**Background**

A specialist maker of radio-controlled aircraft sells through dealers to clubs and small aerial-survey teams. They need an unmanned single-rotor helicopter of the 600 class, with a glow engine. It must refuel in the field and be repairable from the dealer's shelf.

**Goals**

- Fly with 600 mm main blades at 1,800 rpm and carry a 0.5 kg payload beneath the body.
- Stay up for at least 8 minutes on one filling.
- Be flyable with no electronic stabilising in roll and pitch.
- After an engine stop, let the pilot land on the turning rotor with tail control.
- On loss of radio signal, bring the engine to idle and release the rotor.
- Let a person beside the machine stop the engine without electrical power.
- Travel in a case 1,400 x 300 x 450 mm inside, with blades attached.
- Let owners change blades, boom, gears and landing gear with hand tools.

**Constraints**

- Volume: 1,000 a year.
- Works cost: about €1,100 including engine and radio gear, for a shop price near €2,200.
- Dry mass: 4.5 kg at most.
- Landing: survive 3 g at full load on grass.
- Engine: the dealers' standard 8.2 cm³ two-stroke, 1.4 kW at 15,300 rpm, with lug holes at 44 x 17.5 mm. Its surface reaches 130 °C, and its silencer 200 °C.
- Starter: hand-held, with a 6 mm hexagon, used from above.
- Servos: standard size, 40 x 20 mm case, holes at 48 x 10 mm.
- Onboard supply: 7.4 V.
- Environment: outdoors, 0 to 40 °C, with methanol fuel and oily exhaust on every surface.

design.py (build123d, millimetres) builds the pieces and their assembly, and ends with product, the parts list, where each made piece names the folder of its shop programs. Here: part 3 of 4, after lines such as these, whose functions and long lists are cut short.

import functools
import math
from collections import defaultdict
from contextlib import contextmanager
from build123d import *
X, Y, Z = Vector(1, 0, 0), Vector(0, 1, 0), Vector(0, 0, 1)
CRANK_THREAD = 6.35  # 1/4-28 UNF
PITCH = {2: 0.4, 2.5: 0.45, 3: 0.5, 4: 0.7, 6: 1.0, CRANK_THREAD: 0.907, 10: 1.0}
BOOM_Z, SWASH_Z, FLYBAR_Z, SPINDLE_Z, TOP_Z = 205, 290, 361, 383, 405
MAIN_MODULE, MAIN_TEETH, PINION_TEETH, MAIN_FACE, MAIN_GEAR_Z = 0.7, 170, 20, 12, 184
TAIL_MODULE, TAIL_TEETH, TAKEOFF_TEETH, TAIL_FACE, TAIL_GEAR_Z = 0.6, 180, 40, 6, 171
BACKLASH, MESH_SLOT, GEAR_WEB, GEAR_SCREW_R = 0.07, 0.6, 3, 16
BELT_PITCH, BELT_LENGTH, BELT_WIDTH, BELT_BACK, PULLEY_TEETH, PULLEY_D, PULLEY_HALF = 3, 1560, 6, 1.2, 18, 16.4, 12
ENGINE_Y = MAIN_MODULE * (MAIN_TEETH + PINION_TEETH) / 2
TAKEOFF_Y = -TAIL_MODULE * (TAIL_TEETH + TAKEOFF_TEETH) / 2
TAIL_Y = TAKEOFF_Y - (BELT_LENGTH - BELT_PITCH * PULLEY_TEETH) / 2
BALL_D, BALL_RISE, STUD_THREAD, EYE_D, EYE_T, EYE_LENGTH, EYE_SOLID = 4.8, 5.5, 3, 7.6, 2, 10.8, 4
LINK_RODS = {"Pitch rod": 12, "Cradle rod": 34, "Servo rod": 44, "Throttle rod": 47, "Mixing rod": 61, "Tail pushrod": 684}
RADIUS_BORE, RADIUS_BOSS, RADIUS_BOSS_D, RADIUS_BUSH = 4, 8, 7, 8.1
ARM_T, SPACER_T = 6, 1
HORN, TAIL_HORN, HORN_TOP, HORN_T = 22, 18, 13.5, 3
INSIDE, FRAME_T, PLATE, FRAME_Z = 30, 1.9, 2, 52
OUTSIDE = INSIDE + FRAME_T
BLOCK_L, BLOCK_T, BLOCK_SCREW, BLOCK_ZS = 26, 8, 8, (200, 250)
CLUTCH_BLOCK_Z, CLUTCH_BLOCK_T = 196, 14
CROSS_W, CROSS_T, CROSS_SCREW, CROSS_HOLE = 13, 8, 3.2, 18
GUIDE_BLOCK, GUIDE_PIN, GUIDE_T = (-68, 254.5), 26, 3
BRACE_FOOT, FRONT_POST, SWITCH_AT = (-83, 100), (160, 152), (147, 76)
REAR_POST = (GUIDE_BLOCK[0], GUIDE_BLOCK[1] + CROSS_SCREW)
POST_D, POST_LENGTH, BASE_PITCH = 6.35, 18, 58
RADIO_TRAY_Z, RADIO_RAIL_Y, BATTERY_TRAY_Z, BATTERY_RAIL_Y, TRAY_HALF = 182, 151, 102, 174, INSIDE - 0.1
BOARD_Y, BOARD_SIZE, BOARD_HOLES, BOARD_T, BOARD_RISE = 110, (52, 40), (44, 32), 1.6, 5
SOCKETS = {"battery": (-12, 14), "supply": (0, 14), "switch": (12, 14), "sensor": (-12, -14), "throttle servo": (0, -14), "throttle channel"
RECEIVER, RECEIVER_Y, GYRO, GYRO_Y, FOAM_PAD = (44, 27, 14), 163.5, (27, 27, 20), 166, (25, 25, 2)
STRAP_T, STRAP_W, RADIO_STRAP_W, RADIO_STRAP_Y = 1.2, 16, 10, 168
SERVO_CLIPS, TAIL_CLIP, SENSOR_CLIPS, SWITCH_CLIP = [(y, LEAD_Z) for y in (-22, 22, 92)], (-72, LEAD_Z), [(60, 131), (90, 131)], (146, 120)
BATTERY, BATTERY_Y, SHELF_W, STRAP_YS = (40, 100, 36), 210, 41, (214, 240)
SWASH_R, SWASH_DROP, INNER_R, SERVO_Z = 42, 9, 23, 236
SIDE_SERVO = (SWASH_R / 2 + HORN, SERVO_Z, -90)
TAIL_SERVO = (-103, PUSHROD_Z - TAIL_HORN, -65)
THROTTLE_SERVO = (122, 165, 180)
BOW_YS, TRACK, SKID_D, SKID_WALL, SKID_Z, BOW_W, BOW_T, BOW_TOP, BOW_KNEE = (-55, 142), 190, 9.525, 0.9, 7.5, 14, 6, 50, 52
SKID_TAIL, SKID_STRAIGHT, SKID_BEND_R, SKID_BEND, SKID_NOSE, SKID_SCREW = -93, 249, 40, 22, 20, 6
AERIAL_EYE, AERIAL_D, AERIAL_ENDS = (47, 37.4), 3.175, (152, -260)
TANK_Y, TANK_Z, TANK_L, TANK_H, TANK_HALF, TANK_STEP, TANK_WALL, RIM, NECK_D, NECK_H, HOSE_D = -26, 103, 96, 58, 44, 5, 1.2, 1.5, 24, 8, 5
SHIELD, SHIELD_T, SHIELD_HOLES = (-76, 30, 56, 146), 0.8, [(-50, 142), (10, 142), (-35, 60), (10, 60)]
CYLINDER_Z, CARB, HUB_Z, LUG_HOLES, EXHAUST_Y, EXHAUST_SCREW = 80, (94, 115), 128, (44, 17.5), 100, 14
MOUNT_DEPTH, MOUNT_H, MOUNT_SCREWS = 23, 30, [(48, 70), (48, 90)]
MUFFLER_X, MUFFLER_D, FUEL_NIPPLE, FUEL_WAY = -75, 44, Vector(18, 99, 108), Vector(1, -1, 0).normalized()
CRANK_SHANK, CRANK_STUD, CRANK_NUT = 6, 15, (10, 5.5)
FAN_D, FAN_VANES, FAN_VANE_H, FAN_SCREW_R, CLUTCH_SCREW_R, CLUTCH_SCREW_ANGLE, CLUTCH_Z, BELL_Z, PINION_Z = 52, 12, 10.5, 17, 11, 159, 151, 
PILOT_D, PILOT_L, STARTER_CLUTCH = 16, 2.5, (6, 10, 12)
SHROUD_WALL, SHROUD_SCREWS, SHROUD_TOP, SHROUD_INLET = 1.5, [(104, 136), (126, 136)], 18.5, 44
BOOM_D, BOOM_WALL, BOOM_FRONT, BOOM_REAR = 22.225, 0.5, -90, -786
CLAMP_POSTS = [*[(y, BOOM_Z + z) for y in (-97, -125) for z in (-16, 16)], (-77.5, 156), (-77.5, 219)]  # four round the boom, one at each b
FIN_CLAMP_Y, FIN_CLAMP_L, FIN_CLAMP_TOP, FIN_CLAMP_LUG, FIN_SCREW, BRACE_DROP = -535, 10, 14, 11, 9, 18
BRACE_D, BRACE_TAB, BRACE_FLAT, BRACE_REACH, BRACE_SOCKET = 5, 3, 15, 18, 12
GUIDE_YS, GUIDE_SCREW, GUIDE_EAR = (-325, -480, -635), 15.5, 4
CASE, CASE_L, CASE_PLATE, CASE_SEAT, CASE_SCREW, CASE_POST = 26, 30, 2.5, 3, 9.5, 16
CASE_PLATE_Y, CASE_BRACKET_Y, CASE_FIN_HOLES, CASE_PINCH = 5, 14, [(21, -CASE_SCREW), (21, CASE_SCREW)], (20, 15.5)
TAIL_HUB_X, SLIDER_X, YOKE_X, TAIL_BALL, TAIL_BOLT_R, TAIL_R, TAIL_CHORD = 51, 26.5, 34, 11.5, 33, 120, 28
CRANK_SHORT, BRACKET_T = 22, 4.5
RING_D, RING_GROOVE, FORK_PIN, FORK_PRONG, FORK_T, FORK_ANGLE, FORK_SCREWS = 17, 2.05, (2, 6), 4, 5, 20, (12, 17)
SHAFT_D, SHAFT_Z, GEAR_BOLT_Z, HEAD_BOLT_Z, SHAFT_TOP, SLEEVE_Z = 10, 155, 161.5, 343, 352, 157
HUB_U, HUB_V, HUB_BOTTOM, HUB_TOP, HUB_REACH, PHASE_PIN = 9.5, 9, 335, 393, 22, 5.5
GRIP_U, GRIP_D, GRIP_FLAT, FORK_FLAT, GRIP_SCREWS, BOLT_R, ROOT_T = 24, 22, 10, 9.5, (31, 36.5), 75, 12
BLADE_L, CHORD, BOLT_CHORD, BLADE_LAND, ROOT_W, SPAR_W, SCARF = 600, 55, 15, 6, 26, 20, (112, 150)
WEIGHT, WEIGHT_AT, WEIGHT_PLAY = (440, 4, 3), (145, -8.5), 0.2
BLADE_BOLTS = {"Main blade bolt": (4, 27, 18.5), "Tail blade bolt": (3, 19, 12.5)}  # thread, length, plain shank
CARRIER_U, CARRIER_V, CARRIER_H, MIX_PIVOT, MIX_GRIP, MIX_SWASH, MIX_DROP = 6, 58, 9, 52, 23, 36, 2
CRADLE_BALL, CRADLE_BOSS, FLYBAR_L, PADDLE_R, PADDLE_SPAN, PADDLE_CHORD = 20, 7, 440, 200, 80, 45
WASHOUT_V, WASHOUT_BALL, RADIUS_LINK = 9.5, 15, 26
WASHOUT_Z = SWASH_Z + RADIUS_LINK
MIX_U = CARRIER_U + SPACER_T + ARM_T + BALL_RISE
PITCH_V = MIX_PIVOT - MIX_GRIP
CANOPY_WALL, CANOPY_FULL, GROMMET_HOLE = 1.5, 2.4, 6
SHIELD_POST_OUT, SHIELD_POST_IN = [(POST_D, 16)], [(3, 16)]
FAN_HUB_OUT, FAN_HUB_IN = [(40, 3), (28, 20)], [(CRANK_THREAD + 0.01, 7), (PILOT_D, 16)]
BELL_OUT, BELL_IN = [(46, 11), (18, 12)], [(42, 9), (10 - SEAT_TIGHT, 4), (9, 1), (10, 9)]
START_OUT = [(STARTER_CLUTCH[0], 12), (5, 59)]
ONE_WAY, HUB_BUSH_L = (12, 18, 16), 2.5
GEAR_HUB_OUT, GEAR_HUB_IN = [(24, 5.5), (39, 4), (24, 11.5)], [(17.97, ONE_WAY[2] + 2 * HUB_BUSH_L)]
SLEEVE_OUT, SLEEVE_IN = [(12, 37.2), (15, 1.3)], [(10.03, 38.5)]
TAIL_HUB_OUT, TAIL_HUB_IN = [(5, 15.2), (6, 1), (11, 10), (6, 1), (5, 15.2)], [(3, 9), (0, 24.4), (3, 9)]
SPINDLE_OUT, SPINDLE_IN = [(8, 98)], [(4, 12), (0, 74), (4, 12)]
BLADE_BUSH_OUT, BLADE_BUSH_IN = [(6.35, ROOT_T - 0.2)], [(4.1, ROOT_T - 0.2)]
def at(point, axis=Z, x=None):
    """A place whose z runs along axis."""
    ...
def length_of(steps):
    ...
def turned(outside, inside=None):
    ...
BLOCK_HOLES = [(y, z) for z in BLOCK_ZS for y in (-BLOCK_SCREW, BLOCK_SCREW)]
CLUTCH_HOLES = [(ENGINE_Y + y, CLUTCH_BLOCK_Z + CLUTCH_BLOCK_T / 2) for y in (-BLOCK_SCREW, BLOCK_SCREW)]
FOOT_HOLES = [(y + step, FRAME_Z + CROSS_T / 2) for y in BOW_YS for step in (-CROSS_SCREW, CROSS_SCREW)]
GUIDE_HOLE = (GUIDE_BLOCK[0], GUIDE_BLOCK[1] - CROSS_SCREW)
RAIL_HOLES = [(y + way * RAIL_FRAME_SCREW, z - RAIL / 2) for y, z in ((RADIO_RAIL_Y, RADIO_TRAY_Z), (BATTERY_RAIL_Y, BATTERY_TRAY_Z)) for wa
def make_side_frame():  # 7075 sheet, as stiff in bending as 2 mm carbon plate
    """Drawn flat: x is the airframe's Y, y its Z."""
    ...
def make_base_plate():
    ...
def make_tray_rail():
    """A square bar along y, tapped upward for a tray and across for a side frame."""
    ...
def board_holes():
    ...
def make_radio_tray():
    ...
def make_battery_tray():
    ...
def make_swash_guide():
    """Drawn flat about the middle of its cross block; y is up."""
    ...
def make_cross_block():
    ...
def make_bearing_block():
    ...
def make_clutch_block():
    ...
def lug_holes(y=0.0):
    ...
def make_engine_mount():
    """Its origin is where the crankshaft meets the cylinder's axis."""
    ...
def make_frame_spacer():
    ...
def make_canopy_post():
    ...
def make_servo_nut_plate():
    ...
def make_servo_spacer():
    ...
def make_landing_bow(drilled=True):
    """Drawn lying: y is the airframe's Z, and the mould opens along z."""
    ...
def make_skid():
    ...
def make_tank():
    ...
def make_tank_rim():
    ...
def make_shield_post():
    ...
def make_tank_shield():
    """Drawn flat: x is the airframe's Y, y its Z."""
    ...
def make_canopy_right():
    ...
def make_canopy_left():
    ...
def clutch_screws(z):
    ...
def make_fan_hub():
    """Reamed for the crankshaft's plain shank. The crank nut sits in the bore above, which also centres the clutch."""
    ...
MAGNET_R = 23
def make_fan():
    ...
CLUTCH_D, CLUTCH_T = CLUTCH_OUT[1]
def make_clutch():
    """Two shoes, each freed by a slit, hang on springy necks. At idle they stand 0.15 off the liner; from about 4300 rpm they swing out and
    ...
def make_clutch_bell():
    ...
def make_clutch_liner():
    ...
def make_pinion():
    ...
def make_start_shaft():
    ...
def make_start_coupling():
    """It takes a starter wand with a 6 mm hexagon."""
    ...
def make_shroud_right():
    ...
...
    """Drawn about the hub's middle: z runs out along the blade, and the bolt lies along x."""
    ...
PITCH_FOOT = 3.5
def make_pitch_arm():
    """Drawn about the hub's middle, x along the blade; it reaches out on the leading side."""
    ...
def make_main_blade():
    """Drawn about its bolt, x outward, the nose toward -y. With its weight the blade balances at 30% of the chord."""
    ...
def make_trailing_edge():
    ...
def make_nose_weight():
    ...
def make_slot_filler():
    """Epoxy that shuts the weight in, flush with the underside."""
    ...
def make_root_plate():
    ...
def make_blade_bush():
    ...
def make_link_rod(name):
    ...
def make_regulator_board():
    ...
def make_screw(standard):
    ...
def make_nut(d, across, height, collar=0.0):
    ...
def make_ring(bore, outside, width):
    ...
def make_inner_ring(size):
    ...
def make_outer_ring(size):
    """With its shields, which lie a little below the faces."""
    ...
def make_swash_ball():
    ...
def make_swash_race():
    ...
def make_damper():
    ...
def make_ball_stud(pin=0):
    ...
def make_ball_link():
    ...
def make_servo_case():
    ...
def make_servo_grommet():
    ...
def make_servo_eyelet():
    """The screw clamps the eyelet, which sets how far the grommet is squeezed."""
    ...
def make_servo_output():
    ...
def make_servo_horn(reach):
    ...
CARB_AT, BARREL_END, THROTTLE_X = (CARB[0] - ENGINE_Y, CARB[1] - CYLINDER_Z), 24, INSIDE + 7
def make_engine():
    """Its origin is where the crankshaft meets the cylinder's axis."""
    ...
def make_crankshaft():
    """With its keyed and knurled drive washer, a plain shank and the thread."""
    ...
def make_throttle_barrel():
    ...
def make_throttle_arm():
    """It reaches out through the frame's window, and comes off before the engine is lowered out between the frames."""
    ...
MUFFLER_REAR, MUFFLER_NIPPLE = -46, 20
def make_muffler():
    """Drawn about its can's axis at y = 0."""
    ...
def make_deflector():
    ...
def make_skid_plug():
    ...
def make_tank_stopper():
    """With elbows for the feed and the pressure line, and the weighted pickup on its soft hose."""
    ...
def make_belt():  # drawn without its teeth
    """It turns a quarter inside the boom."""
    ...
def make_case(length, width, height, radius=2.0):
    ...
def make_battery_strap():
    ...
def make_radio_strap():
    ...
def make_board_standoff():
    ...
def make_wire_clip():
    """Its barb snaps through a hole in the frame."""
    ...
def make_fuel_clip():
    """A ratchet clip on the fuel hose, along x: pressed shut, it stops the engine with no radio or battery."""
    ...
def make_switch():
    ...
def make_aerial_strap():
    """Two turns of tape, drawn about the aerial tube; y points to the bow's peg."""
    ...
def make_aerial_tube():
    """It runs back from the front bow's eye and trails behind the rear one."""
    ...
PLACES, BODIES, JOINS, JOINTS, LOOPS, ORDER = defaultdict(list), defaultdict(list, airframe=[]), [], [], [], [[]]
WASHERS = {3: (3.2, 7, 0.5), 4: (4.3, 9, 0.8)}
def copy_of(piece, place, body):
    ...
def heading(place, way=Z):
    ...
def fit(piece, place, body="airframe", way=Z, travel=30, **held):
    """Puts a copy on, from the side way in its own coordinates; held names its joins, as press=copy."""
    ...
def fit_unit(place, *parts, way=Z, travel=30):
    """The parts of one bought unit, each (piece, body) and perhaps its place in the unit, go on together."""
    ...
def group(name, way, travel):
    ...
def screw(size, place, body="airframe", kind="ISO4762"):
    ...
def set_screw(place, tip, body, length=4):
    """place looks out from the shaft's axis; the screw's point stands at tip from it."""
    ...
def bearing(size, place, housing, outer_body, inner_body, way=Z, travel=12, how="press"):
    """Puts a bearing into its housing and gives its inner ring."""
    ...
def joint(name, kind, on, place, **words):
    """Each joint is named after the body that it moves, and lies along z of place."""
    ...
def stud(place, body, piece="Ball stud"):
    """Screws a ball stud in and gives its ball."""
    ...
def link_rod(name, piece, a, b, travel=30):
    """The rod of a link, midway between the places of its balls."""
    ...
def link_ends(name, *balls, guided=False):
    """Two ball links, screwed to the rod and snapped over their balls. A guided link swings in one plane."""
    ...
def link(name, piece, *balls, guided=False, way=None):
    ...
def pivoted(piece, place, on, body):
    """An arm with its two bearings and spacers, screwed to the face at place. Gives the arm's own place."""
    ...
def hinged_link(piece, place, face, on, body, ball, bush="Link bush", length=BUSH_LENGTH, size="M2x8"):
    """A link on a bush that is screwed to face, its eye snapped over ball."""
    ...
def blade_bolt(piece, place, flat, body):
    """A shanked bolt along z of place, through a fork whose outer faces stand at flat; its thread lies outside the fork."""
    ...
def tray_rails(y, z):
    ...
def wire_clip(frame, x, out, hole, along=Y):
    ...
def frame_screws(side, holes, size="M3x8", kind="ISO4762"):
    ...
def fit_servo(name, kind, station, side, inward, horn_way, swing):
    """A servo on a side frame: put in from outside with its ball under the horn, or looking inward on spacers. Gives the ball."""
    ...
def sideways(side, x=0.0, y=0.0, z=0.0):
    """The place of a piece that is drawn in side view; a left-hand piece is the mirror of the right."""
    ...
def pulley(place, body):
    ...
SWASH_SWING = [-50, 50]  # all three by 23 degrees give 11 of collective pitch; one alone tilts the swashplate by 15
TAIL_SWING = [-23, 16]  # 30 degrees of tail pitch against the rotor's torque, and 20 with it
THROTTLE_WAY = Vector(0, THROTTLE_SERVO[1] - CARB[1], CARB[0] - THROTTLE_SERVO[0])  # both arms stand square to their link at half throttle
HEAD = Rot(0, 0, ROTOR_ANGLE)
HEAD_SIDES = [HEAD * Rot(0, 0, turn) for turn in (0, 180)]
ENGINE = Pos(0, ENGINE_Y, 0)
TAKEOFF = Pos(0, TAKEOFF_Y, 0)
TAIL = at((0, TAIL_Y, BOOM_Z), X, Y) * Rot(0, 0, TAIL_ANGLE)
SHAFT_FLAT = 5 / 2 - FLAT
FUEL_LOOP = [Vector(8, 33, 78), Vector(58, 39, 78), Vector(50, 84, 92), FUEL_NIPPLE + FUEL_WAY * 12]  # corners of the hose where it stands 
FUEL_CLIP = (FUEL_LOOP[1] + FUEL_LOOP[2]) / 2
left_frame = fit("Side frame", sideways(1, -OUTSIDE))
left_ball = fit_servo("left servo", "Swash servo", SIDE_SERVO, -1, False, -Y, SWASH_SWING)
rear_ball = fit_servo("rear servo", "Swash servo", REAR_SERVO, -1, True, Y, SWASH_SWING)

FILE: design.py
for y, z in SHIELD_HOLES:
    fit("Shield post", at((-OUTSIDE, y, z), -X), travel=20)
    screw("M3x6", at((-INSIDE, y, z), X), kind="ISO7380")
shaft_rings = []
for z, up in zip(BLOCK_ZS, (-Z, Z)):
    with group(f"bearing block {z}", X, 65):
        place = at(Z * z - up * BLOCK_T / 2, up, X)
        shaft_rings.append(bearing("6800", place * Pos(0, 0, BLOCK_T - 5), fit("Bearing block", place), "airframe", "main rotor"))
with group("clutch block", Z, 70):
    place = ENGINE * Pos(0, 0, CLUTCH_BLOCK_Z)
    holder = fit("Clutch block", place)
    bearing("6800", place, holder, "airframe", "clutch bell", -Z)
    start_ring = bearing("MR105", place * Pos(0, 0, CLUTCH_BLOCK_T - 4), holder, "airframe", "start shaft")
frame_screws(-1, [*BLOCK_HOLES, *CLUTCH_HOLES])

# The gear stack, and the main shaft through it
with group("gear stack", X, 130):
    sleeve = fit("One-way sleeve", HEAD * Pos(0, 0, SLEEVE_Z), "main rotor")
    with group("main gear", -Z, 40):
        place = Pos(0, 0, MAIN_GEAR_Z) * Rot(0, 0, 90)
        hub_place = place * Pos(0, 0, -GEAR_WEB / 2 - length_of(GEAR_HUB_OUT[:2]))
        hub = fit("Gear hub", hub_place, "main gear")
        # The rollers grip the sleeve under power and let go when the rotor overruns the engine; a bush on each side carries the tooth force
        fit("One-way bearing", hub_place * Pos(0, 0, HUB_BUSH_L), "main gear", press=hub)
        for z, way in ((0, -Z), (HUB_BUSH_L + ONE_WAY[2], Z)):
            fit("Hub bush", hub_place * Pos(0, 0, z), "main gear", way, 5, press=hub)
        fit("Main gear", place, "main gear")
        for hole in gear_screws(GEAR_WEB / 2):
            screw("M2.5x8", place * Pos(hole), "main gear")
    fit("Tail drive gear", HEAD * Pos(0, 0, TAIL_GEAR_Z), "main rotor", -Z)
    fit("Gear spacer", Pos(0, 0, SLEEVE_Z + length_of(SLEEVE_OUT)), "main rotor")
fit("Main shaft", HEAD * Pos(0, 0, SHAFT_Z), "main rotor", travel=110, press=shaft_rings)
screw("M3x25", HEAD * at((0, GEAR_BOSS, GEAR_BOLT_Z), Y), "main rotor")
fit("Lock nut M3", HEAD * at((0, -GEAR_BOSS, GEAR_BOLT_Z), -Y), "main rotor", travel=8)
place = Pos(0, 0, BLOCK_ZS[1] + BLOCK_T / 2)
fit("Shaft collar", place, "main rotor", travel=100)
for out in (X, -X):
    set_screw(place * at((0, 0, 4), out), SHAFT_D / 2, "main rotor")

# The boom clamp, closed round the take-off shaft
with group("boom clamp", -Y, 90):
    with group("take-off", Z, 1):
        shaft = fit("Take-off shaft", TAKEOFF * Pos(0, 0, TAKEOFF_Z - 4) * Rot(0, 0, 180 / TAKEOFF_TEETH), "take-off")
        place = TAKEOFF * Pos(0, 0, TAKEOFF_Z) * Rot(0, 0, 180 / TAKEOFF_TEETH)
        gear = fit("Take-off gear", place, "take-off", -Z)
        fit("Spring pin", place * at((-TAKEOFF_PIN[1] / 2, 0, TAKEOFF_PIN_Z), X), "take-off", travel=22, press=[shaft, gear])
        place = place * Pos(0, 0, BOOM_Z - PULLEY_HALF - TAKEOFF_Z)
        front_pulley = pulley(place, "take-off")
        set_screw(place * at((0, 0, PULLEY_SCREW), X), SHAFT_FLAT, "take-off")
        for z, way in ((TAKEOFF_Z - 4, -Z), (BOOM_Z + PULLEY_HALF, Z)):
            JOINS.append([bearing("MR105", TAKEOFF * Pos(0, 0, z), None, "airframe", "take-off", way), shaft, "press"])
    clamps = [fit("Boom clamp " + hand, sideways(side, 0, TAKEOFF_Y, BOOM_Z)) for hand, side in (("left", -1), ("right", 1))]
    place = Pos(0, TAKEOFF_Y + CLAMP_NOSE[0], BOOM_Z + CLAMP_NOSE[1])
    screw("M3x12", place * at(X * CLAMP_WEB, X))
    fit("Lock nut M3", place * at(-X * CLAMP_WEB, -X), travel=8)

# The engine with fan, clutch, shroud and mount, from below
with group("engine", -Z, 170):
    place = ENGINE * Pos(0, 0, CYLINDER_Z)
    barrel_place = at((0, *CARB_AT), X, THROTTLE_WAY)
    engine, crankshaft, _ = fit_unit(place, ("Engine", "airframe"), ("Crankshaft", "crankshaft"), ("Throttle barrel", "throttle", barrel_place))
    joint("throttle", "hinge", "airframe", place * barrel_place)
    fit("Engine mount", place, way=-Y)
    for hole in lug_holes(5):
        screw("M3x12", place * at(hole, Y))
    with group("fan", Z, 20):
        fit("Fan hub", ENGINE * Pos(0, 0, HUB_Z), "crankshaft")
        place = ENGINE * Pos(0, 0, HUB_Z + 3)
        fan = fit("Fan", place, "crankshaft")
        for way in (-1, 1):
            fit("Magnet", place * Pos(way * MAGNET_R, 0), "crankshaft", -Z, 8, glue=fan)
            screw("M2.5x6", place * Pos(0, way * FAN_SCREW_R, 2.5), "crankshaft")
    # Tightened to 7 N m, the nut clamps the hub on the engine's drive washer, against starter and engine alike
    fit("Crank nut", ENGINE * Pos(0, 0, HUB_Z + FAN_HUB_IN[0][1]), "crankshaft", travel=20)
    with group("clutch", Z, 10):
        place = ENGINE * Pos(0, 0, CLUTCH_Z)
        # The starter drives through this one-way bearing, and the engine overruns it when it fires
        fit("Starter bearing", place * Pos(0, 0, -PILOT_L), "crankshaft", travel=15, press=fit("Clutch", place, "crankshaft"))
    for hole in clutch_screws(CLUTCH_T - 3.2):
        screw("M3x10", place * Pos(hole), "crankshaft")
    fit("Start shaft", ENGINE * Pos(0, 0, BELL_Z + BELL_IN[0][1] - START_OUT[0][1]), "start shaft", travel=15, press=start_ring)
    with group("clutch bell", Z, 75):
        place = ENGINE * Pos(0, 0, BELL_Z)
        bell = fit("Clutch bell", place, "clutch bell")
        bearing("MR105", place * Pos(0, 0, 9), bell, "clutch bell", "start shaft", -Z, 15)
        fit("Clutch liner", place, "clutch bell", -Z, 12, glue=bell)
        fit("Pinion", ENGINE * Pos(0, 0, PINION_Z) * Rot(0, 0, 180 / PINION_TEETH), "clutch bell", travel=12)
    shroud = fit("Shroud left", sideways(-1, 0, ENGINE_Y, HUB_Z))
    fit("Hall sensor", ENGINE * Pos(0, -MAGNET_R, HUB_Z - 8), way=X, glue=shroud)
    fit("Shroud right", sideways(1, 0, ENGINE_Y, HUB_Z))
frame_screws(-1, MOUNT_SCREWS)
frame_screws(-1, SHROUD_SCREWS, "2.9x9.5", "TAPPING")
place = ENGINE * Pos(0, 0, CLUTCH_BLOCK_Z + CLUTCH_BLOCK_T)
fit("Start coupling", place, "start shaft", travel=14)
set_screw(place * at((0, 0, 5.5), X), SHAFT_FLAT, "start shaft")

# Tank, trays with the radio, and the cross members
with group("tank", X, 70):
    tank = fit("Tank", sideways(1, 0, TANK_Y, TANK_Z))
    fit("Tank stopper", Pos(0, TANK_Y, TANK_Z + TANK_H / 2 + TANK_STEP + NECK_H), travel=72, press=tank)
    for side in (-1, 1):
        fit("Tank rim", sideways(side, side * (INSIDE - RIM), TANK_Y, TANK_Z), travel=20)
with group("radio tray", X, 70):
    tray = fit("Radio tray", Pos(0, 0, RADIO_TRAY_Z))
    place = Pos(0, BOARD_Y, RADIO_TRAY_Z + PLATE)
    for hole in board_holes():
        fit("Board standoff", place * Pos(hole), travel=8)
        fit("Lock nut M2.5", place * at((*hole, -PLATE), -Z), travel=5)
    fit("Regulator board", place * Pos(0, 0, BOARD_RISE))
    for hole in board_holes():
        screw("M2.5x5", place * Pos(*hole, BOARD_RISE + BOARD_T))
    tray_rails(RADIO_RAIL_Y, RADIO_TRAY_Z)
    units = [fit(unit, place * Pos(0, 0, FOAM_PAD[2]), glue=fit("Foam pad", place, glue=tray))
             for unit, place in (("Receiver", Pos(0, RECEIVER_Y, RADIO_TRAY_Z + PLATE)), ("Gyro", at((0, GYRO_Y, RADIO_TRAY_Z), -Z, X)))]
    strap = copy_of("Radio strap", Pos(0, RADIO_STRAP_Y, RADIO_TRAY_Z), "airframe")
    ORDER[-1].append({"put": [strap], "in_place": "tied"})
    JOINS.extend([strap, unit, "tie"] for unit in units)
with group("battery tray", X, 70):
    tray = fit("Battery tray", Pos(0, 0, BATTERY_TRAY_Z))
    tray_rails(BATTERY_RAIL_Y, BATTERY_TRAY_Z)
    battery = fit("Battery", Pos(0, BATTERY_Y, BATTERY_TRAY_Z + PLATE))
    for y in STRAP_YS:
        fit("Battery strap", Pos(0, y, BATTERY_TRAY_Z), way=Y, travel=60, tie=[tray, battery])
for y in BOW_YS:
    fit("Cross block", Pos(0, y, FRAME_Z), way=X, travel=65)
frame_screws(-1, FOOT_HOLES)
frame_screws(-1, RAIL_HOLES, "M2.5x8")
for y, z in (BRACE_FOOT, FRONT_POST):
    fit("Frame spacer", at((-INSIDE, y, z), X), travel=65)

# The right frame closes the chassis
with group("right side", X, 100):
    right_frame = fit("Side frame", sideways(1, INSIDE))
    tail_ball = fit_servo("tail servo", "Tail servo", TAIL_SERVO, 1, True, Z, TAIL_SWING)
    right_ball = fit_servo("right servo", "Swash servo", SIDE_SERVO, 1, False, -Y, SWASH_SWING)
    throttle_horn = fit_servo("throttle servo", "Throttle servo", THROTTLE_SERVO, 1, False, THROTTLE_WAY, [-40, 40])
    fit("Switch", sideways(1, OUTSIDE, *SWITCH_AT), way=-Z, travel=18)
    fit("Switch nut", sideways(1, OUTSIDE, *SWITCH_AT), travel=16)
    wire_clip(right_frame, INSIDE, -X, SWITCH_CLIP, Z)
frame_screws(1, RAIL_HOLES, "M2.5x8")
frame_screws(1, [*BLOCK_HOLES, *CLUTCH_HOLES, *MOUNT_SCREWS, *FOOT_HOLES])
frame_screws(1, SHROUD_SCREWS, "2.9x9.5", "TAPPING")
place = ENGINE * Pos(0, 0, CYLINDER_Z) * barrel_place
fit("Throttle arm", place, "throttle", travel=15)
screw("M3x18", place * Pos(0, 0, THROTTLE_X), "throttle")
throttle_ball = stud(place * Pos(HORN, 0, THROTTLE_X), "throttle")
for frame, side, holes in ((left_frame, -1, SERVO_CLIPS + SENSOR_CLIPS), (right_frame, 1, [TAIL_CLIP, *SERVO_CLIPS])):
    for hole in holes:
        wire_clip(frame, side * OUTSIDE, X * side, hole)
way = (FUEL_LOOP[2] - FUEL_LOOP[1]).normalized()
fit("Fuel clip", at(FUEL_CLIP, X - way * way.X, way), travel=12)

# Landing gear and exhaust
fit("Base plate", Pos(0, 0, BOW_TOP), way=-Z)
bows = []
for y in BOW_YS:
    bows.append(fit("Landing bow", at((0, y, 0), -Y, X), way=-Y))
    for x in (-CROSS_HOLE, CROSS_HOLE):
        screw("M3x14", at((x, y, BOW_TOP - BOW_T), -Z))
for side in (-1, 1):
    place = Pos(side * TRACK / 2, SKID_TAIL, SKID_Z)
    skid = fit("Skid", place, way=Y, travel=SKID_STRAIGHT)
    nose = place * Pos(0, SKID_STRAIGHT, SKID_BEND_R) * Rot(SKID_BEND, 0, 0) * at((0, SKID_NOSE, -SKID_BEND_R), Y)
    for end in (place * at((0, 0, 0), -Y), nose):
        fit("Skid plug", end, travel=10, press=skid)
    for y in BOW_YS:
        set_screw(at((side * TRACK / 2, y, SKID_Z), X * side), SKID_D / 2, "airframe", SKID_SCREW)
aerial = fit("Aerial tube", Pos(-AERIAL_EYE[0], AERIAL_ENDS[0], AERIAL_EYE[1]), way=-Y, travel=220)
# Tape round the tube and a peg behind each bow keeps the tube from sliding
for bow, y in zip(bows, BOW_YS):
    tie = copy_of("Aerial strap", at((-AERIAL_EYE[0], y - BOW_W / 2 - 0.5, AERIAL_EYE[1]), -Y, X), "airframe")
    ORDER[-1].append({"put": [tie], "in_place": "tied"})
    JOINS.extend([tie, other, "tie"] for other in (aerial, bow))
shield_x = -OUTSIDE - length_of(SHIELD_POST_OUT) - SHIELD_T
fit("Tank shield", sideways(1, shield_x), way=-Z)
for y, z in SHIELD_HOLES:
    screw("M3x6", at((shield_x, y, z), -X), kind="ISO7380")
place = Pos(MUFFLER_X, 0, CYLINDER_Z)
muffler = fit("Muffler", place, way=-X)
for z in (-EXHAUST_SCREW, EXHAUST_SCREW):
    screw("M3x16", place * at((-MUFFLER_D / 2 - MUFFLER_X - 8, EXHAUST_Y, z), -X))
with group("deflector", -Y, 16):
    hose = fit("Exhaust deflector", place * Pos(0, MUFFLER_REAR - 12), press=muffler)
    fit("Hose clip", place * at((0, MUFFLER_REAR - 20, 0), Y), travel=10, clamp=hose)

# Boom, fins and braces
with group("boom", -Y, 70):
    boom = fit("Boom", at((0, BOOM_REAR, BOOM_Z), Y), clamp=clamps)
    for y, piece in sorted([(FIN_CLAMP_Y + FIN_CLAMP_L / 2, "Fin clamp"), *[(y, "Rod guide") for y in GUIDE_YS]], reverse=True):
        fit(piece, at((0, y, BOOM_Z), -Y, X), travel=y - BOOM_REAR + 5, clamp=boom)
    fit("Tail clamp", at((0, BOOM_REAR, BOOM_Z), Y, -X), way=-Z, travel=CASE_L + 5, clamp=boom)
for y, z in CLAMP_POSTS:
    screw("M3x70", at((OUTSIDE, y, z), X))
    fit("Lock nut M3", at((-OUTSIDE, y, z), -X), travel=8)
screw("M2.5x12", at((6, BOOM_REAR + CASE_PINCH[0], BOOM_Z + CASE_PINCH[1]), X))
for y in GUIDE_YS:
    screw("M2.5x12", at((GUIDE_EAR, y, BOOM_Z + GUIDE_SCREW), X))
    fit("Lock nut M2.5", at((-GUIDE_EAR, y, BOOM_Z + GUIDE_SCREW), -X), travel=10)
place = Pos(0, FIN_CLAMP_Y, BOOM_Z + FIN_CLAMP_TOP)
fit("Horizontal fin", place)
for x in (-FIN_SCREW, FIN_SCREW):
    screw("M2.5x5", place * Pos(x, 0, PLATE))
for side in (-1, 1):
    front, rear = (Vector(side * p.X, p.Y, p.Z) for p in (BRACE_FROM, BRACE_TO))
    along = (rear - front).normalized()
    with group(f"brace {side}", X * side, 10):
        brace = fit("Brace", at((front + rear - along * BRACE_L) / 2, along))
        for eye, way, out in ((front, along, X * side), (rear, -along, -X * side)):
            fit("Brace end", at(eye, way, out - way * out.dot(way)), way=-Z, travel=15, glue=brace)
    screw("M3x12", at(front + X * side * BRACE_TAB / 2, X * side))
screw("M3x35", at(BRACE_TO + X * BRACE_TAB / 2, X))
fit("Lock nut M3", at((-FIN_CLAMP_LUG - BRACE_TAB, BRACE_TO.Y, BRACE_TO.Z), -X), travel=10)
fit("Vertical fin", sideways(1, -CASE / 2 - PLATE, BOOM_REAR, BOOM_Z), way=-Z)
for y, z in CASE_FIN_HOLES:
    screw("M2.5x5", at((-CASE / 2 - PLATE, BOOM_REAR + y, BOOM_Z + z), -X))

# Tail case, belt and tail rotor
tail_rings = []
for side in (-1, 1):
    with group(f"tail plate {side}", X * side, 10):
        place = at((side * CASE / 2, TAIL_Y, BOOM_Z), X * side, Y)
        tail_rings.append(bearing("MR105", place * Pos(0, 0, CASE_SEAT - 4), fit("Tail plate", place), "airframe", "tail rotor", -Z))
    for z in (-CASE_SCREW, CASE_SCREW):
        screw("M2.5x6", at((side * (CASE / 2 + CASE_PLATE), BOOM_REAR + CASE_PLATE_Y, BOOM_Z + z), X * side))
place = TAIL * Pos(0, 0, -PULLEY_HALF) * Rot(0, 0, -90)
rear_pulley = pulley(place, "tail rotor")
ORDER[-1][-1]["from"] = tuple(Z)
fit("Tail shaft", place * Pos(0, 0, -4), "tail rotor", travel=40, press=tail_rings)
set_screw(place * at((0, 0, PULLEY_SCREW), X), SHAFT_FLAT, "tail rotor")
# The belt is looped round the front pulley before the boom clamp closes, hooked through the boom, and tensioned by drawing the boom back; listed as one step
ORDER[-1].append({"put": [copy_of("Belt", TAKEOFF * Pos(0, 0, BOOM_Z), "airframe")], "in_place": "threaded"})
fit("Tail post", at((-CASE / 2, TAIL_Y - CASE_POST, BOOM_Z), X, Y), way=-X)
for side in (-1, 1):
    screw("M2.5x8", at((side * (CASE / 2 + CASE_PLATE), TAIL_Y - CASE_POST, BOOM_Z), X * side))

with group("slider", X, 40):
    sleeve = fit("Slider sleeve", TAIL * Pos(0, 0, SLIDER_X - 4.5), "slider")
    with group("slider ring", X, 18):
        place = at((SLIDER_X - 3.5, TAIL_Y, BOOM_Z), X, -Z)
        ring = fit("Slider ring", place, "slider ring")
        for z, way in ((0, -Z), (4, Z)):
            bearing("MR117", place * Pos(0, 0, z), ring, "slider ring", "slider", way)
    fit("Pitch yoke", TAIL * Pos(0, 0, YOKE_X), "slider", travel=10, glue=sleeve)
joint("slider", "turn-slide", "tail rotor", TAIL * Pos(0, 0, SLIDER_X))
joint("slider ring", "hinge", "slider", TAIL * Pos(0, 0, SLIDER_X))
with group("crank fork", Y, 12):
    place = Pos(SLIDER_X, TAIL_Y, BOOM_Z) * Rot(0, 0, FORK_ANGLE) * sideways(1)
    fork = fit("Crank fork", place, "bellcrank")
    for up in (Y, -Y):
        fit("Fork pin", place * at(up * (FORK_GAP + FORK_PRONG - FORK_PIN[1]), up), "bellcrank", travel=7, press=fork)
place = Pos(0, BOOM_REAR + CASE_BRACKET_Y, BOOM_Z - CASE / 2 - BRACKET_T)
fit("Crank bracket", place, way=-Z)
for x in (-CASE_SCREW, CASE_SCREW):
    screw("M2.5x8", place * at((x, 0, 0), -Z))
place = pivoted("Bellcrank", at((*CRANK_AT, place.position.Z), -Z, -X), "airframe", "bellcrank")
for hole in fork_screws():
    screw("M2.5x12", place * Pos(*hole, ARM_T), "bellcrank")
link_rod("tail pushrod", "Tail pushrod", tail_ball[1], place * Pos(SLIDER_X, 0, ARM_T + BALL_RISE), LINK_RODS["Tail pushrod"])
link_ends("tail pushrod", tail_ball, stud(place * Pos(SLIDER_X, 0, ARM_T), "bellcrank"))
LOOPS.append({"between": ["slider ring", "bellcrank"], "type": "slot", "at": (SLIDER_X, TAIL_Y, BOOM_Z), "axis": tuple(Z), "along": tuple(Y)})

TAIL_SIDES, tail_balls = [TAIL * Rot(0, 0, turn) for turn in (0, 180)], []

with group("tail rotor", X, 20):
    hub = fit("Tail hub", TAIL * at((0, 0, TAIL_HUB_X), X, Z), "tail rotor")
    for k, side in enumerate(TAIL_SIDES, 1):
        body, place = f"tail grip {k}", side * at((0, 0, TAIL_HUB_X), X, Z)
        with group(body, heading(place), 18):
            grip = fit("Tail grip", place, body)
            for z, way, travel in ((TAIL_GRIP_R, -Z, 5), (TAIL_GRIP_R + 8.5, Z, 26)):
                JOINS.append([bearing("MR85", place * Pos(0, 0, z), grip, body, "tail rotor", way, travel), hub, "press"])
            tail_balls.append(stud(place * at((0, TAIL_BALL - BALL_RISE, TAIL_BALL), Y), body))
        end = place * Pos(0, 0, length_of(TAIL_HUB_OUT) / 2)
        fit_unit(end * Pos(0, 0, -4), ("Tail thrust race", body), ("Tail thrust cage", "tail rotor", Pos(0, 0, 1.5)), travel=24)
        fit("Thick washer M3", end, "tail rotor", travel=20)
        screw("M3x8", end * Pos(0, 0, 1), "tail rotor")
        joint(body, "hinge", "tail rotor", place * Pos(0, 0, TAIL_BALL))
        for half_turn in (0, 180):
            fit("Root spacer", place * Pos(0, 0, TAIL_BOLT_R) * Rot(0, 0, half_turn), body, travel=12)
        fit("Tail blade", side * at((TAIL_BOLT_R, 0, TAIL_HUB_X), -Z, X), body, X, 15)
        blade_bolt("Tail blade bolt", place * at((0, 0, TAIL_BOLT_R), X), TAIL_GRIP_FLAT, body)
set_screw(TAIL * at((0, 0, TAIL_HUB_X), -Y), SHAFT_FLAT, "tail rotor")
for k, (side, ball) in enumerate(zip(TAIL_SIDES, tail_balls), 1):
    hinged_link("Tail link", side * at((TAIL_BALL, -TAIL_BALL, TAIL_HUB_X), -Y, -Z), side * at((TAIL_BALL, -YOKE_FACE, YOKE_X), -Y), "slider", f"tail link {k}", ball)

# Swashplate and washout slide down the shaft
SWASH = Pos(0, 0, SWASH_Z)
with group("swashplate", Z, 80):
    inner = fit("Swash inner ring", HEAD * SWASH, "swash inner")
    race, _ = fit_unit(SWASH, ("Swash race", "swash inner"), ("Swash ball", "swash slide"), travel=12)
    JOINS.append([race, inner, "glue"])
    with group("swash outer", -Z, 12):
        # The servos pull through this bearing, so both its rings are bonded
        JOINS.append([bearing("6705", SWASH * Pos(0, 0, -10), fit("Swash outer ring", SWASH, "swash outer"), "swash outer", "swash inner", travel=16, how="glue"), inner, "glue"])
    outer_balls = [stud(SWASH * at(way * (SWASH_R - BALL_RISE), way), "swash outer", piece) for way, piece in zip(SWASH_WAYS, ("Guide stud", "Ball stud", "Ball stud"))]
    mixing_feet, washout_feet = ([stud(side * SWASH * at(out * (INNER_R - BALL_RISE), out), "swash inner") for side in HEAD_SIDES] for out in (-Y, -X))
joint("swash slide", "slide", "main rotor", SWASH)
joint("swash inner", "ball", "swash slide", SWASH)
joint("swash outer", "hinge", "swash inner", SWASH * Pos(0, 0, -8))

washout_balls = []
with group("washout", Z, 50):
    fit("Washout base", HEAD * Pos(0, 0, WASHOUT_Z), "washout")
    joint("washout", "slide", "main rotor", Pos(0, 0, WASHOUT_Z))
    for k, side in enumerate(HEAD_SIDES, 1):
        place = pivoted("Washout arm", side * at((0, WASHOUT_V, WASHOUT_Z), Y, X), "washout", f"washout arm {k}")
        washout_balls.append(stud(place * at((WASHOUT_BALL, 0, 0), -Z), f"washout arm {k}"))
for k, (side, ball) in enumerate(zip(HEAD_SIDES, washout_feet), 1):
    hinged_link("Radius link", side * at((-INNER_R, 0, SWASH_Z), -X, Z), side * at((-INNER_R, WASHOUT_V + SPACER_T, WASHOUT_Z), -Y), f"washout arm {k}", f"radius link {k}", ball,
                "Radius bush", RADIUS_BUSH, "M2x12")

# The head is built aside
mixing_balls, cradle_balls, grip_balls = [], [], []
with group("head", Z, 50):
    hub = fit("Head hub", HEAD * Pos(0, 0, SPINDLE_Z), "main rotor")
    for pin in phase_pins(HUB_BOTTOM + 5):
        fit("Guide pin", HEAD * at(pin, -Z), "main rotor", travel=8, glue=hub)
    carrier = fit("Flybar carrier", HEAD * Pos(0, 0, FLYBAR_Z), "teeter", Y, CARRIER_V + 13)
    joint("teeter", "hinge", "main rotor", HEAD * at((0, 0, FLYBAR_Z), X), range=[-TEETER, TEETER], holds_by="load")
    joint("flybar", "hinge", "teeter", HEAD * at((0, 0, FLYBAR_Z), Y))
    for k, side in enumerate(HEAD_SIDES, 1):
        place = side * at((CARRIER_U, 0, FLYBAR_Z), X)
        fit("Pivot spacer", place, "teeter", travel=6)
        bearing("MR63", place * Pos(0, 0, SPACER_T), hub, "main rotor", "teeter")
        fit("Pivot spacer", place * Pos(0, 0, HUB_U - CARRIER_U), "teeter", travel=3)
        screw("M3x8", place * Pos(0, 0, HUB_U - CARRIER_U + SPACER_T), "teeter", "ISO7380")
        bearing("MR63", side * at((0, CARRIER_V - 2.5, FLYBAR_Z), Y), carrier, "teeter", "flybar")
        place = pivoted("Mixing arm", side * at((CARRIER_U, -MIX_PIVOT, FLYBAR_Z), X, Y), "teeter", f"mixing arm {k}")
        mixing_balls.append([stud(place * Pos(*ball, ARM_T), f"mixing arm {k}") for ball in MIX_BALLS])
    with group("cradle", -Z, 70):
        fit("Flybar cradle", HEAD * Pos(0, 0, FLYBAR_Z), "flybar")
        cradle_balls = [stud(side * at((CRADLE_U, 0, FLYBAR_Z), -X), "flybar") for side in HEAD_SIDES]
    for side in HEAD_SIDES:
        fit("Pivot spacer", side * at((0, CARRIER_V, FLYBAR_Z), Y, Z), "flybar", X, 12)
    fit("Flybar", HEAD * at((0, -FLYBAR_L / 2, FLYBAR_Z), Y), "flybar", travel=FLYBAR_L / 2 + CARRIER_V + 13)
    for side in HEAD_SIDES:
        set_screw(side * Pos(0, CRADLE_V + 3, FLYBAR_Z), 3 / 2, "flybar", 5)
        fit("Thin nut M3", side * at((0, PADDLE_R - 1.5, FLYBAR_Z), Y), "flybar", travel=25)
        fit("Paddle", side * at((0, PADDLE_R, FLYBAR_Z), Z, Y), "flybar", X, 25)
    for side in HEAD_SIDES:
        for u in (1.25, 3.75):
            fit("Damper", side * at((HUB_REACH - DAMPER_DEPTH + u, 0, SPINDLE_Z), X), "main rotor", travel=8)
    fit("Spindle", HEAD * at((-length_of(SPINDLE_OUT) / 2, 0, SPINDLE_Z), X), "main rotor", travel=75)
    for k, side in enumerate(HEAD_SIDES, 1):
        body, place = f"blade grip {k}", side * at((0, 0, SPINDLE_Z), X, Z)
        fit("Damper ring", place * Pos(0, 0, HUB_REACH), "main rotor")
        with group(body, heading(place), 30):
            grip = fit("Main grip", place, body)
            bearing("MR148", place * Pos(0, 0, GRIP_U), grip, body, "main rotor", -Z)
            fit("Grip spacer", place * Pos(0, 0, GRIP_U + 4), "main rotor", travel=60)
            bearing("MR148", place * Pos(0, 0, GRIP_U + 15), grip, body, "main rotor", travel=50)
            fit("Pitch arm", side * Pos(0, 0, SPINDLE_Z), body, -Y, 10)
            for u in GRIP_SCREWS:
                screw("M2.5x8", place * at((0, GRIP_FLAT + PITCH_FOOT, u), Y), body)
            grip_balls.append(stud(place * at((0, PITCH_V - BALL_RISE, MIX_U), Y), body))
        fit("Thrust washer", place * Pos(0, 0, GRIP_U + 19), body, travel=45)
        fit_unit(place * Pos(0, 0, GRIP_U + 20), ("Thrust race", body), ("Thrust cage", "main rotor", Pos(0, 0, 2)), travel=45)
        fit("Thick washer M4", place * Pos(0, 0, GRIP_U + 25), "main rotor", travel=40)
        screw("M4x12", place * Pos(0, 0, GRIP_U + 26.6), "main rotor")
        joint(body, "hinge", "main rotor", place * Pos(0, 0, GRIP_U + 9.5))
    fit("Head button", Pos(0, 0, HUB_TOP), "main rotor")
    screw("M3x14", Pos(0, 0, TOP_Z - 3), "main rotor")
screw("M4x25", HEAD * at((0, HUB_V, HEAD_BOLT_Z), Y), "main rotor")
fit("Lock nut M4", HEAD * at((0, -HUB_V, HEAD_BOLT_Z), -Y), "main rotor", travel=9)

# Links
link("rear link", "Servo rod", rear_ball, outer_balls[0], guided=True)
ORDER[-1][-1] = {"put": ["@rear link"], "path": [(8, -30, 0), (0, 0, 45), (0, -70, 0)]}
link("right link", "Servo rod", right_ball, outer_balls[1], way=-Y)
link("left link", "Servo rod", left_ball, outer_balls[2], way=-Y)
for k in (0, 1):
    link(f"mixing link {k + 1}", "Mixing rod", mixing_feet[k], mixing_balls[k][1])
    link(f"pitch link {k + 1}", "Pitch rod", mixing_balls[k][0], grip_balls[k])
    link(f"cradle link {k + 1}", "Cradle rod", washout_balls[k], cradle_balls[k])
link("throttle link", "Throttle rod", throttle_horn, throttle_ball, way=THROTTLE_WAY)

# The guide slides over the swashplate's pin from behind
with group("swash guide", -Y, 70):
    place = at((0, GUIDE_BLOCK[0] - CROSS_T / 2, GUIDE_BLOCK[1]), Y, -X)
    fit("Cross block", place)
    fit("Swash guide", place * Pos(0, 0, CROSS_T))
    for x in (-CROSS_HOLE, CROSS_HOLE):
        screw("M3x8", place * Pos(x, 0, CROSS_T + GUIDE_T))
for side in (-1, 1):
    frame_screws(side, [GUIDE_HOLE])
    for y, z in (REAR_POST, FRONT_POST):
        fit("Canopy post", at((side * (OUTSIDE - 8), y, z), X * side), travel=10)

# Blades and canopy
for k, side in enumerate(HEAD_SIDES, 1):
    body, place = f"blade {k}", side * Pos(BOLT_R, 0, SPINDLE_Z)
    with group(body, heading(place, X), 30):
        blade = fit("Main blade", place, body)
        fit("Trailing edge", place, body, Y, 40, glue=blade)
        fit("Nose weight", place * Pos(WEIGHT_AT), body, -Z, 8, glue=blade)
        fit("Slot filler", place, body, -Z, 8, glue=blade)
        plates = [fit("Root plate", place * at(up * BLADE_LAND / 2, up, X), body, glue=blade) for up in (Z, -Z)]
        fit("Blade bush", place * Pos(0, 0, -length_of(BLADE_BUSH_OUT) / 2), body, travel=15, glue=[blade, *plates])
    blade_bolt("Main blade bolt", place, FORK_FLAT, f"blade grip {k}")
    joint(body, "hinge", f"blade grip {k}", place, range=[-103, 103], holds_by=[f"Main grip-{k}", plates[0]])
GROMMETS = [at((side * (OUTSIDE + POST_LENGTH), y, z), X * side) for side in (-1, 1) for y, z in (REAR_POST, FRONT_POST)]
with group("canopy", Y, 400):
    fit("Canopy left", sideways(-1), glue=fit("Canopy right", sideways(1)))
    for place in GROMMETS:
        fit("Grommet", place, travel=8)
for place in GROMMETS:
    screw("M3x12", place * Pos(0, 0, 6), kind="ISO7380")


def made(piece, material, finish, **words):
    return {piece: {"folder": piece.lower().replace(" ", "_").replace("-", "_"), "material": material, "finish": finish, **words}}


def bought(piece, name, finish="steel", **words):
    return {piece: {"bought": name, "finish": finish, **words}}


def thread(d, start, end, male=False):
    return {"male": male, "d": d, "pitch": PITCH[d], "from": tuple(start), "to": tuple(end)}


def cable(d, finish, *corners):
    """A cable on the airframe: straight between its corners, which are rounded to 3.5 diameters."""
    points = [Vector(corner) for corner in corners]
    ways = [(b - a).normalized() for a, b in zip(points, points[1:])]
    through = [(points[0], ways[0])]
    for corner, before, after in zip(points[1:], ways, ways[1:]):
        back = 3.5 * d * math.tan(math.radians(before.get_angle(after)) / 2)
        through += [(corner - before * back, before), (corner + after * back, after)] if back > 0.01 else [(corner, before)]
    return {"d": d, "finish": finish, "through": [["airframe", tuple(point), tuple(way)] for point, way in [*through, (points[-1], ways[-1])]]}


def lead(*corners):
    """A servo lead: supply, return and signal side by side."""
    points, aside = [Vector(corner) for corner in corners], Vector(0.85, 0.85, 0.85)
    first, last = ((a - b).normalized() for a, b in (points[:2], points[-2:]))
    shifts = [aside - first * aside.dot(first), *[aside] * (len(points) - 2), aside - last * aside.dot(last)]
    return [cable(1.2, f"{colour} plastic", *[point + shift * k for point, shift in zip(points, shifts)]) for k, colour in ((-1, "black"), (0, "#7a1f1a"), (1, "grey"))]


def plugged(socket, z, aside=0.0):
    """The last two corners of a cable that drops from the height z into a socket of the board."""
    x, y = SOCKETS[socket]
    return (x + aside, BOARD_Y + y, z), (x + aside, BOARD_Y + y, RADIO_TRAY_Z + PLATE + BOARD_RISE + BOARD_T)


def channel(x, z):
    """The same for a socket on top of the receiver."""
    return (x, RECEIVER_Y - 8, z), (x, RECEIVER_Y - 8, RADIO_TRAY_Z + PLATE + 16)


def controls(seconds, rotor, throttle=0, collective=0, pitch=0, roll=0, yaw=0):
    move = {"main rotor": rotor, "throttle servo": throttle, "tail servo": yaw, "teeter": 0,
            "rear servo": collective + pitch, "left servo": collective - pitch / 2 + roll, "right servo": pitch / 2 + roll - collective}
    return {"move": move, "seconds": seconds, "steady": True}


def placed(piece, shape):
    return [shape.moved(place) for place in PLACES[piece]]


if __name__ == "__main__":
    assembly = Compound(children=[
        *placed("Side frame", make_side_frame()),  # Side frame
        *placed("Swash servo case", make_servo_case()),  # Swash servo case
        *placed("Swash servo output", make_servo_output()),  # Swash servo output
        *placed("Servo grommet", make_servo_grommet()),  # Servo grommet
        *placed("Servo eyelet", make_servo_eyelet()),  # Servo eyelet
        *placed("Button screw M2.5x10", make_screw("ISO7380 M2.5x10")),  # Button screw M2.5x10
        *placed("Servo nut plate", make_servo_nut_plate()),  # Servo nut plate
        *placed("Screw M2.5x8", make_screw("ISO4762 M2.5x8")),  # Screw M2.5x8
        *placed("Servo horn", make_servo_horn(HORN)),  # Servo horn
        *placed("Ball stud", make_ball_stud()),  # Ball stud
        *placed("Button screw M3x6", make_screw("ISO7380 M3x6")),  # Button screw M3x6
        *placed("Servo spacer", make_servo_spacer()),  # Servo spacer
        *placed("Screw M2.5x20", make_screw("ISO4762 M2.5x20")),  # Screw M2.5x20
        *placed("Shield post", make_shield_post()),  # Shield post
        *placed("Bearing block", make_bearing_block()),  # Bearing block
        *placed("6800 outer ring", make_outer_ring("6800")),  # 6800 outer ring
        *placed("6800 inner ring", make_inner_ring("6800")),  # 6800 inner ring
        *placed("Clutch block", make_clutch_block()),  # Clutch block
        *placed("MR105 outer ring", make_outer_ring("MR105")),  # MR105 outer ring
        *placed("MR105 inner ring", make_inner_ring("MR105")),  # MR105 inner ring
        *placed("Screw M3x8", make_screw("ISO4762 M3x8")),  # Screw M3x8
        *placed("One-way sleeve", make_one_way_sleeve()),  # One-way sleeve
        *placed("Gear hub", make_gear_hub()),  # Gear hub
        *placed("One-way bearing", make_ring(*ONE_WAY)),  # One-way bearing
        *placed("Hub bush", make_hub_bush()),  # Hub bush
        *placed("Main gear", make_main_gear()),  # Main gear
        *placed("Tail drive gear", make_tail_drive_gear()),  # Tail drive gear
        *placed("Gear spacer", make_ring(10, 13, 0.5)),  # Gear spacer
        *placed("Main shaft", make_main_shaft()),  # Main shaft
        *placed("Screw M3x25", make_screw("ISO4762 M3x25")),  # Screw M3x25
        *placed("Lock nut M3", make_nut(3, 5.5, 2.4, 1.6)),  # Lock nut M3
        *placed("Shaft collar", make_shaft_collar()),  # Shaft collar
        *placed("Set screw M3x4", make_screw("ISO4026 M3x4")),  # Set screw M3x4
        *placed("Take-off shaft", make_takeoff_shaft()),  # Take-off shaft
        *placed("Take-off gear", make_takeoff_gear()),  # Take-off gear
        *placed("Spring pin", tube(TAKEOFF_PIN[0], 0.4, TAKEOFF_PIN[1])),  # Spring pin
        *placed("Pulley", make_pulley()),  # Pulley
        *placed("Pulley flange", make_pulley_flange()),  # Pulley flange
        *placed("Boom clamp left", make_boom_clamp_left()),  # Boom clamp left
        *placed("Boom clamp right", make_boom_clamp_right()),  # Boom clamp right
        *placed("Engine", make_engine()),  # Engine
        *placed("Crankshaft", make_crankshaft()),  # Crankshaft
        *placed("Throttle barrel", make_throttle_barrel()),  # Throttle barrel
        *placed("Engine mount", make_engine_mount()),  # Engine mount
        *placed("Screw M3x12", make_screw("ISO4762 M3x12")),  # Screw M3x12
        *placed("Fan hub", make_fan_hub()),  # Fan hub
        *placed("Fan", make_fan()),  # Fan
        *placed("Magnet", wire(4, 1.5)),  # Magnet
        *placed("Screw M2.5x6", make_screw("ISO4762 M2.5x6")),  # Screw M2.5x6
        *placed("Start shaft", make_start_shaft()),  # Start shaft
        *placed("Clutch", make_clutch()),  # Clutch
        *placed("Crank nut", make_nut(CRANK_THREAD, *CRANK_NUT)),  # Crank nut
        *placed("Starter bearing", make_ring(*STARTER_CLUTCH)),  # Starter bearing
        *placed("Screw M3x10", make_screw("ISO4762 M3x10")),  # Screw M3x10
        *placed("Clutch bell", make_clutch_bell()),  # Clutch bell
        *placed("Clutch liner", make_clutch_liner()),  # Clutch liner
        *placed("Pinion", make_pinion()),  # Pinion
        *placed("Shroud left", make_shroud_left()),  # Shroud left
        *placed("Hall sensor", wire(4, 10)),  # Hall sensor
        *placed("Shroud right", make_shroud_right()),  # Shroud right
        *placed("Tapping screw 2.9x9.5", make_screw("TAPPING 2.9x9.5")),  # Tapping screw 2.9x9.5
        *placed("Start coupling", make_start_coupling()),  # Start coupling
        *placed("Tank", make_tank()),  # Tank
        *placed("Tank stopper", make_tank_stopper()),  # Tank stopper
        *placed("Tank rim", make_tank_rim()),  # Tank rim
        *placed("Radio tray", make_radio_tray()),  # Radio tray
        *placed("Board standoff", make_board_standoff()),  # Board standoff
        *placed("Lock nut M2.5", make_nut(2.5, 5, 2, 0.75)),  # Lock nut M2.5
        *placed("Regulator board", make_regulator_board()),  # Regulator board
        *placed("Screw M2.5x5", make_screw("ISO4762 M2.5x5")),  # Screw M2.5x5
        *placed("Foam pad", make_case(*FOAM_PAD)),  # Foam pad
        *placed("Receiver", make_case(*RECEIVER)),  # Receiver
        *placed("Gyro", make_case(*GYRO)),  # Gyro
        *placed("Tray rail", make_tray_rail()),  # Tray rail
        *placed("Radio strap", make_radio_strap()),  # Radio strap
        *placed("Battery tray", make_battery_tray()),  # Battery tray
        *placed("Battery", make_case(*BATTERY, 4)),  # Battery
        *placed("Battery strap", make_battery_strap()),  # Battery strap
        *placed("Cross block", make_cross_block()),  # Cross block
        *placed("Frame spacer", make_frame_spacer()),  # Frame spacer
        *placed("Tail servo case", make_servo_case()),  # Tail servo case
        *placed("Tail servo output", make_servo_output()),  # Tail servo output
        *placed("Tail servo horn", make_servo_horn(TAIL_HORN)),  # Tail servo horn
        *placed("Throttle servo case", make_servo_case()),  # Throttle servo case
        *placed("Throttle servo output", make_servo_output()),  # Throttle servo output
        *placed("Switch", make_switch()),  # Switch
        *placed("Switch nut", make_nut(6, 8, 1.6)),  # Switch nut
        *placed("Throttle arm", make_throttle_arm()),  # Throttle arm
        *placed("Screw M3x18", make_screw("ISO4762 M3x18")),  # Screw M3x18
        *placed("Wire clip", make_wire_clip()),  # Wire clip
        *placed("Fuel clip", make_fuel_clip()),  # Fuel clip
        *placed("Base plate", make_base_plate()),  # Base plate
        *placed("Landing bow", make_landing_bow()),  # Landing bow
        *placed("Skid", make_skid()),  # Skid
        *placed("Skid plug", make_skid_plug()),  # Skid plug
        *placed("Set screw M3x6", make_screw("ISO4026 M3x6")),  # Set screw M3x6
        *placed("Aerial tube", make_aerial_tube()),  # Aerial tube
        *placed("Aerial strap", make_aerial_strap()),  # Aerial strap
        *placed("Tank shield", make_tank_shield()),  # Tank shield
        *placed("Muffler", make_muffler()),  # Muffler
        *placed("Screw M3x16", make_screw("ISO4762 M3x16")),  # Screw M3x16
        *placed("Exhaust deflector", make_deflector()),  # Exhaust deflector
        *placed("Hose clip", make_ring(13.6, 15, 5)),  # Hose clip
        *placed("Boom", make_boom()),  # Boom
        *placed("Rod guide", make_rod_guide()),  # Rod guide
        *placed("Fin clamp", make_fin_clamp()),  # Fin clamp
        *placed("Tail clamp", make_tail_clamp()),  # Tail clamp
        *placed("Screw M3x70", make_screw("ISO4762 M3x70")),  # Screw M3x70
        *placed("Screw M2.5x12", make_screw("ISO4762 M2.5x12")),  # Screw M2.5x12
        *placed("Horizontal fin", make_horizontal_fin()),  # Horizontal fin
        *placed("Brace", make_brace()),  # Brace
        *placed("Brace end", make_brace_end()),  # Brace end
        *placed("Screw M3x35", make_screw("ISO4762 M3x35")),  # Screw M3x35
        *placed("Vertical fin", make_vertical_fin()),  # Vertical fin
        *placed("Tail plate", make_tail_plate()),  # Tail plate
        *placed("Tail shaft", make_tail_shaft()),  # Tail shaft
        *placed("Belt", make_belt()),  # Belt
        *placed("Tail post", make_tail_post()),  # Tail post
        *placed("Slider sleeve", make_slider_sleeve()),  # Slider sleeve
        *placed("Slider ring", make_slider_ring()),  # Slider ring
        *placed("MR117 outer ring", make_outer_ring("MR117")),  # MR117 outer ring
        *placed("MR117 inner ring", make_inner_ring("MR117")),  # MR117 inner ring
        *placed("Pitch yoke", make_pitch_yoke()),  # Pitch yoke
        *placed("Crank bracket", make_crank_bracket()),  # Crank bracket
        *placed("Pivot spacer", make_pivot_spacer()),  # Pivot spacer
        *placed("Bellcrank", make_bellcrank()),  # Bellcrank
        *placed("Crank fork", make_crank_fork()),  # Crank fork
        *placed("Fork pin", wire(*FORK_PIN)),  # Fork pin
        *placed("MR63 outer ring", make_outer_ring("MR63")),  # MR63 outer ring
        *placed("MR63 inner ring", make_inner_ring("MR63")),  # MR63 inner ring
        *placed("Button screw M3x12", make_screw("ISO7380 M3x12")),  # Button screw M3x12
        *placed("Tail pushrod", make_link_rod("Tail pushrod")),  # Tail pushrod
        *placed("Ball link", make_ball_link()),  # Ball link
        *placed("Tail hub", make_tail_hub()),  # Tail hub
        *placed("Tail grip", make_tail_grip()),  # Tail grip
        *placed("MR85 outer ring", make_outer_ring("MR85")),  # MR85 outer ring
        *placed("MR85 inner ring", make_inner_ring("MR85")),  # MR85 inner ring
        *placed("Tail thrust race", make_ring(5.2, 10, 1.5)),  # Tail thrust race
        *placed("Tail thrust cage", make_ring(5, 9.8, 2.5)),  # Tail thrust cage
        *placed("Thick washer M3", make_ring(3.2, 9, 1)),  # Thick washer M3
        *placed("Tail blade", make_tail_blade()),  # Tail blade
        *placed("Root spacer", make_root_spacer()),  # Root spacer
        *placed("Tail blade bolt", make_screw("ISO4762 M{}x{}".format(*BLADE_BOLTS["Tail blade bolt"]))),  # Tail blade bolt
        *placed("Washer M3", make_ring(*WASHERS[3])),  # Washer M3
        *placed("Tail link", make_tail_link()),  # Tail link
        *placed("Link bush", make_link_bush()),  # Link bush
        *placed("Screw M2x8", make_screw("ISO4762 M2x8")),  # Screw M2x8
        *placed("Swash inner ring", make_swash_inner()),  # Swash inner ring
        *placed("Swash race", make_swash_race()),  # Swash race
        *placed("Swash ball", make_swash_ball()),  # Swash ball
        *placed("Swash outer ring", make_swash_outer()),  # Swash outer ring
        *placed("6705 outer ring", make_outer_ring("6705")),  # 6705 outer ring
        *placed("6705 inner ring", make_inner_ring("6705")),  # 6705 inner ring
        *placed("Guide stud", make_ball_stud(GUIDE_PIN)),  # Guide stud
        *placed("Washout base", make_washout_base()),  # Washout base
        *placed("Washout arm", make_washout_arm()),  # Washout arm
        *placed("Radius link", make_radius_link()),  # Radius link
        *placed("Radius bush", make_radius_bush()),  # Radius bush
        *placed("Screw M2x12", make_screw("ISO4762 M2x12")),  # Screw M2x12
        *placed("Head hub", make_head_hub()),  # Head hub
        *placed("Guide pin", wire(2, 30)),  # Guide pin
        *placed("Flybar carrier", make_flybar_carrier()),  # Flybar carrier
        *placed("Button screw M3x8", make_screw("ISO7380 M3x8")),  # Button screw M3x8
        *placed("Mixing arm", make_mixing_arm()),  # Mixing arm
        *placed("Flybar cradle", make_flybar_cradle()),  # Flybar cradle
        *placed("Flybar", make_flybar()),  # Flybar
        *placed("Set screw M3x5", make_screw("ISO4026 M3x5")),  # Set screw M3x5
        *placed("Thin nut M3", make_nut(3, 5.5, 1.5)),  # Thin nut M3
        *placed("Paddle", make_paddle()),  # Paddle
        *placed("Damper", make_damper()),  # Damper
        *placed("Spindle", make_spindle()),  # Spindle
        *placed("Damper ring", make_ring(8, 11, 2)),  # Damper ring
        *placed("Main grip", make_main_grip()),  # Main grip
        *placed("MR148 outer ring", make_outer_ring("MR148")),  # MR148 outer ring
        *placed("MR148 inner ring", make_inner_ring("MR148")),  # MR148 inner ring
        *placed("Grip spacer", make_grip_spacer()),  # Grip spacer
        *placed("Pitch arm", make_pitch_arm()),  # Pitch arm
        *placed("Thrust washer", make_ring(10, 14, 1)),  # Thrust washer
        *placed("Thrust race", make_ring(8.3, 14, 2)),  # Thrust race
        *placed("Thrust cage", make_ring(8, 13.6, 3)),  # Thrust cage
        *placed("Thick washer M4", make_ring(4.3, 12, 1.6)),  # Thick washer M4
        *placed("Screw M4x12", make_screw("ISO4762 M4x12")),  # Screw M4x12

        *placed("Head button", make_head_button()),  # Head button
        *placed("Screw M3x14", make_screw("ISO4762 M3x14")),  # Screw M3x14
        *placed("Screw M4x25", make_screw("ISO4762 M4x25")),  # Screw M4x25
        *placed("Lock nut M4", make_nut(4, 7, 3.2, 1.8)),  # Lock nut M4
        *placed("Servo rod", make_link_rod("Servo rod")),  # Servo rod
        *placed("Mixing rod", make_link_rod("Mixing rod")),  # Mixing rod
        *placed("Pitch rod", make_link_rod("Pitch rod")),  # Pitch rod
        *placed("Cradle rod", make_link_rod("Cradle rod")),  # Cradle rod
        *placed("Throttle rod", make_link_rod("Throttle rod")),  # Throttle rod
        *placed("Swash guide", make_swash_guide()),  # Swash guide
        *placed("Canopy post", make_canopy_post()),  # Canopy post
        *placed("Main blade", make_main_blade()),  # Main blade
        *placed("Nose weight", make_nose_weight()),  # Nose weight
        *placed("Trailing edge", make_trailing_edge()),  # Trailing edge
        *placed("Slot filler", make_slot_filler()),  # Slot filler
        *placed("Main blade bolt", make_screw("ISO4762 M{}x{}".format(*BLADE_BOLTS["Main blade bolt"]))),  # Main blade bolt
        *placed("Washer M4", make_ring(*WASHERS[4])),  # Washer M4
        *placed("Root plate", make_root_plate()),  # Root plate
        *placed("Blade bush", make_blade_bush()),  # Blade bush
        *placed("Canopy right", make_canopy_right()),  # Canopy right
        *placed("Canopy left", make_canopy_left()),  # Canopy left
        *placed("Grommet", turned([(9, 1.5), (GROMMET_HOLE, 3), (9, 1.5)], [(3.1, 6)])),  # Grommet
    ])

    PLATE_STOCK, ALLOY, STRONG_ALLOY, NYLON, ACETAL = "phenolic laminate", "aluminium 6061-T6", "aluminium 7075-T6", "PA6-GF30", "acetal (POM)"
    SHAFT_STEEL, BRASS, WIRE = "alloy steel 42CrMo4", "brass C360", "stainless steel 304"
    BLACK, SILVER, DARK = "black plastic", "aluminium", "#1b1c1f anodised"
    ENGINE_NAME = "two-stroke glow motor 8.2 cm3 1.4 kW for helicopters, with carburettor"
    pieces = {}
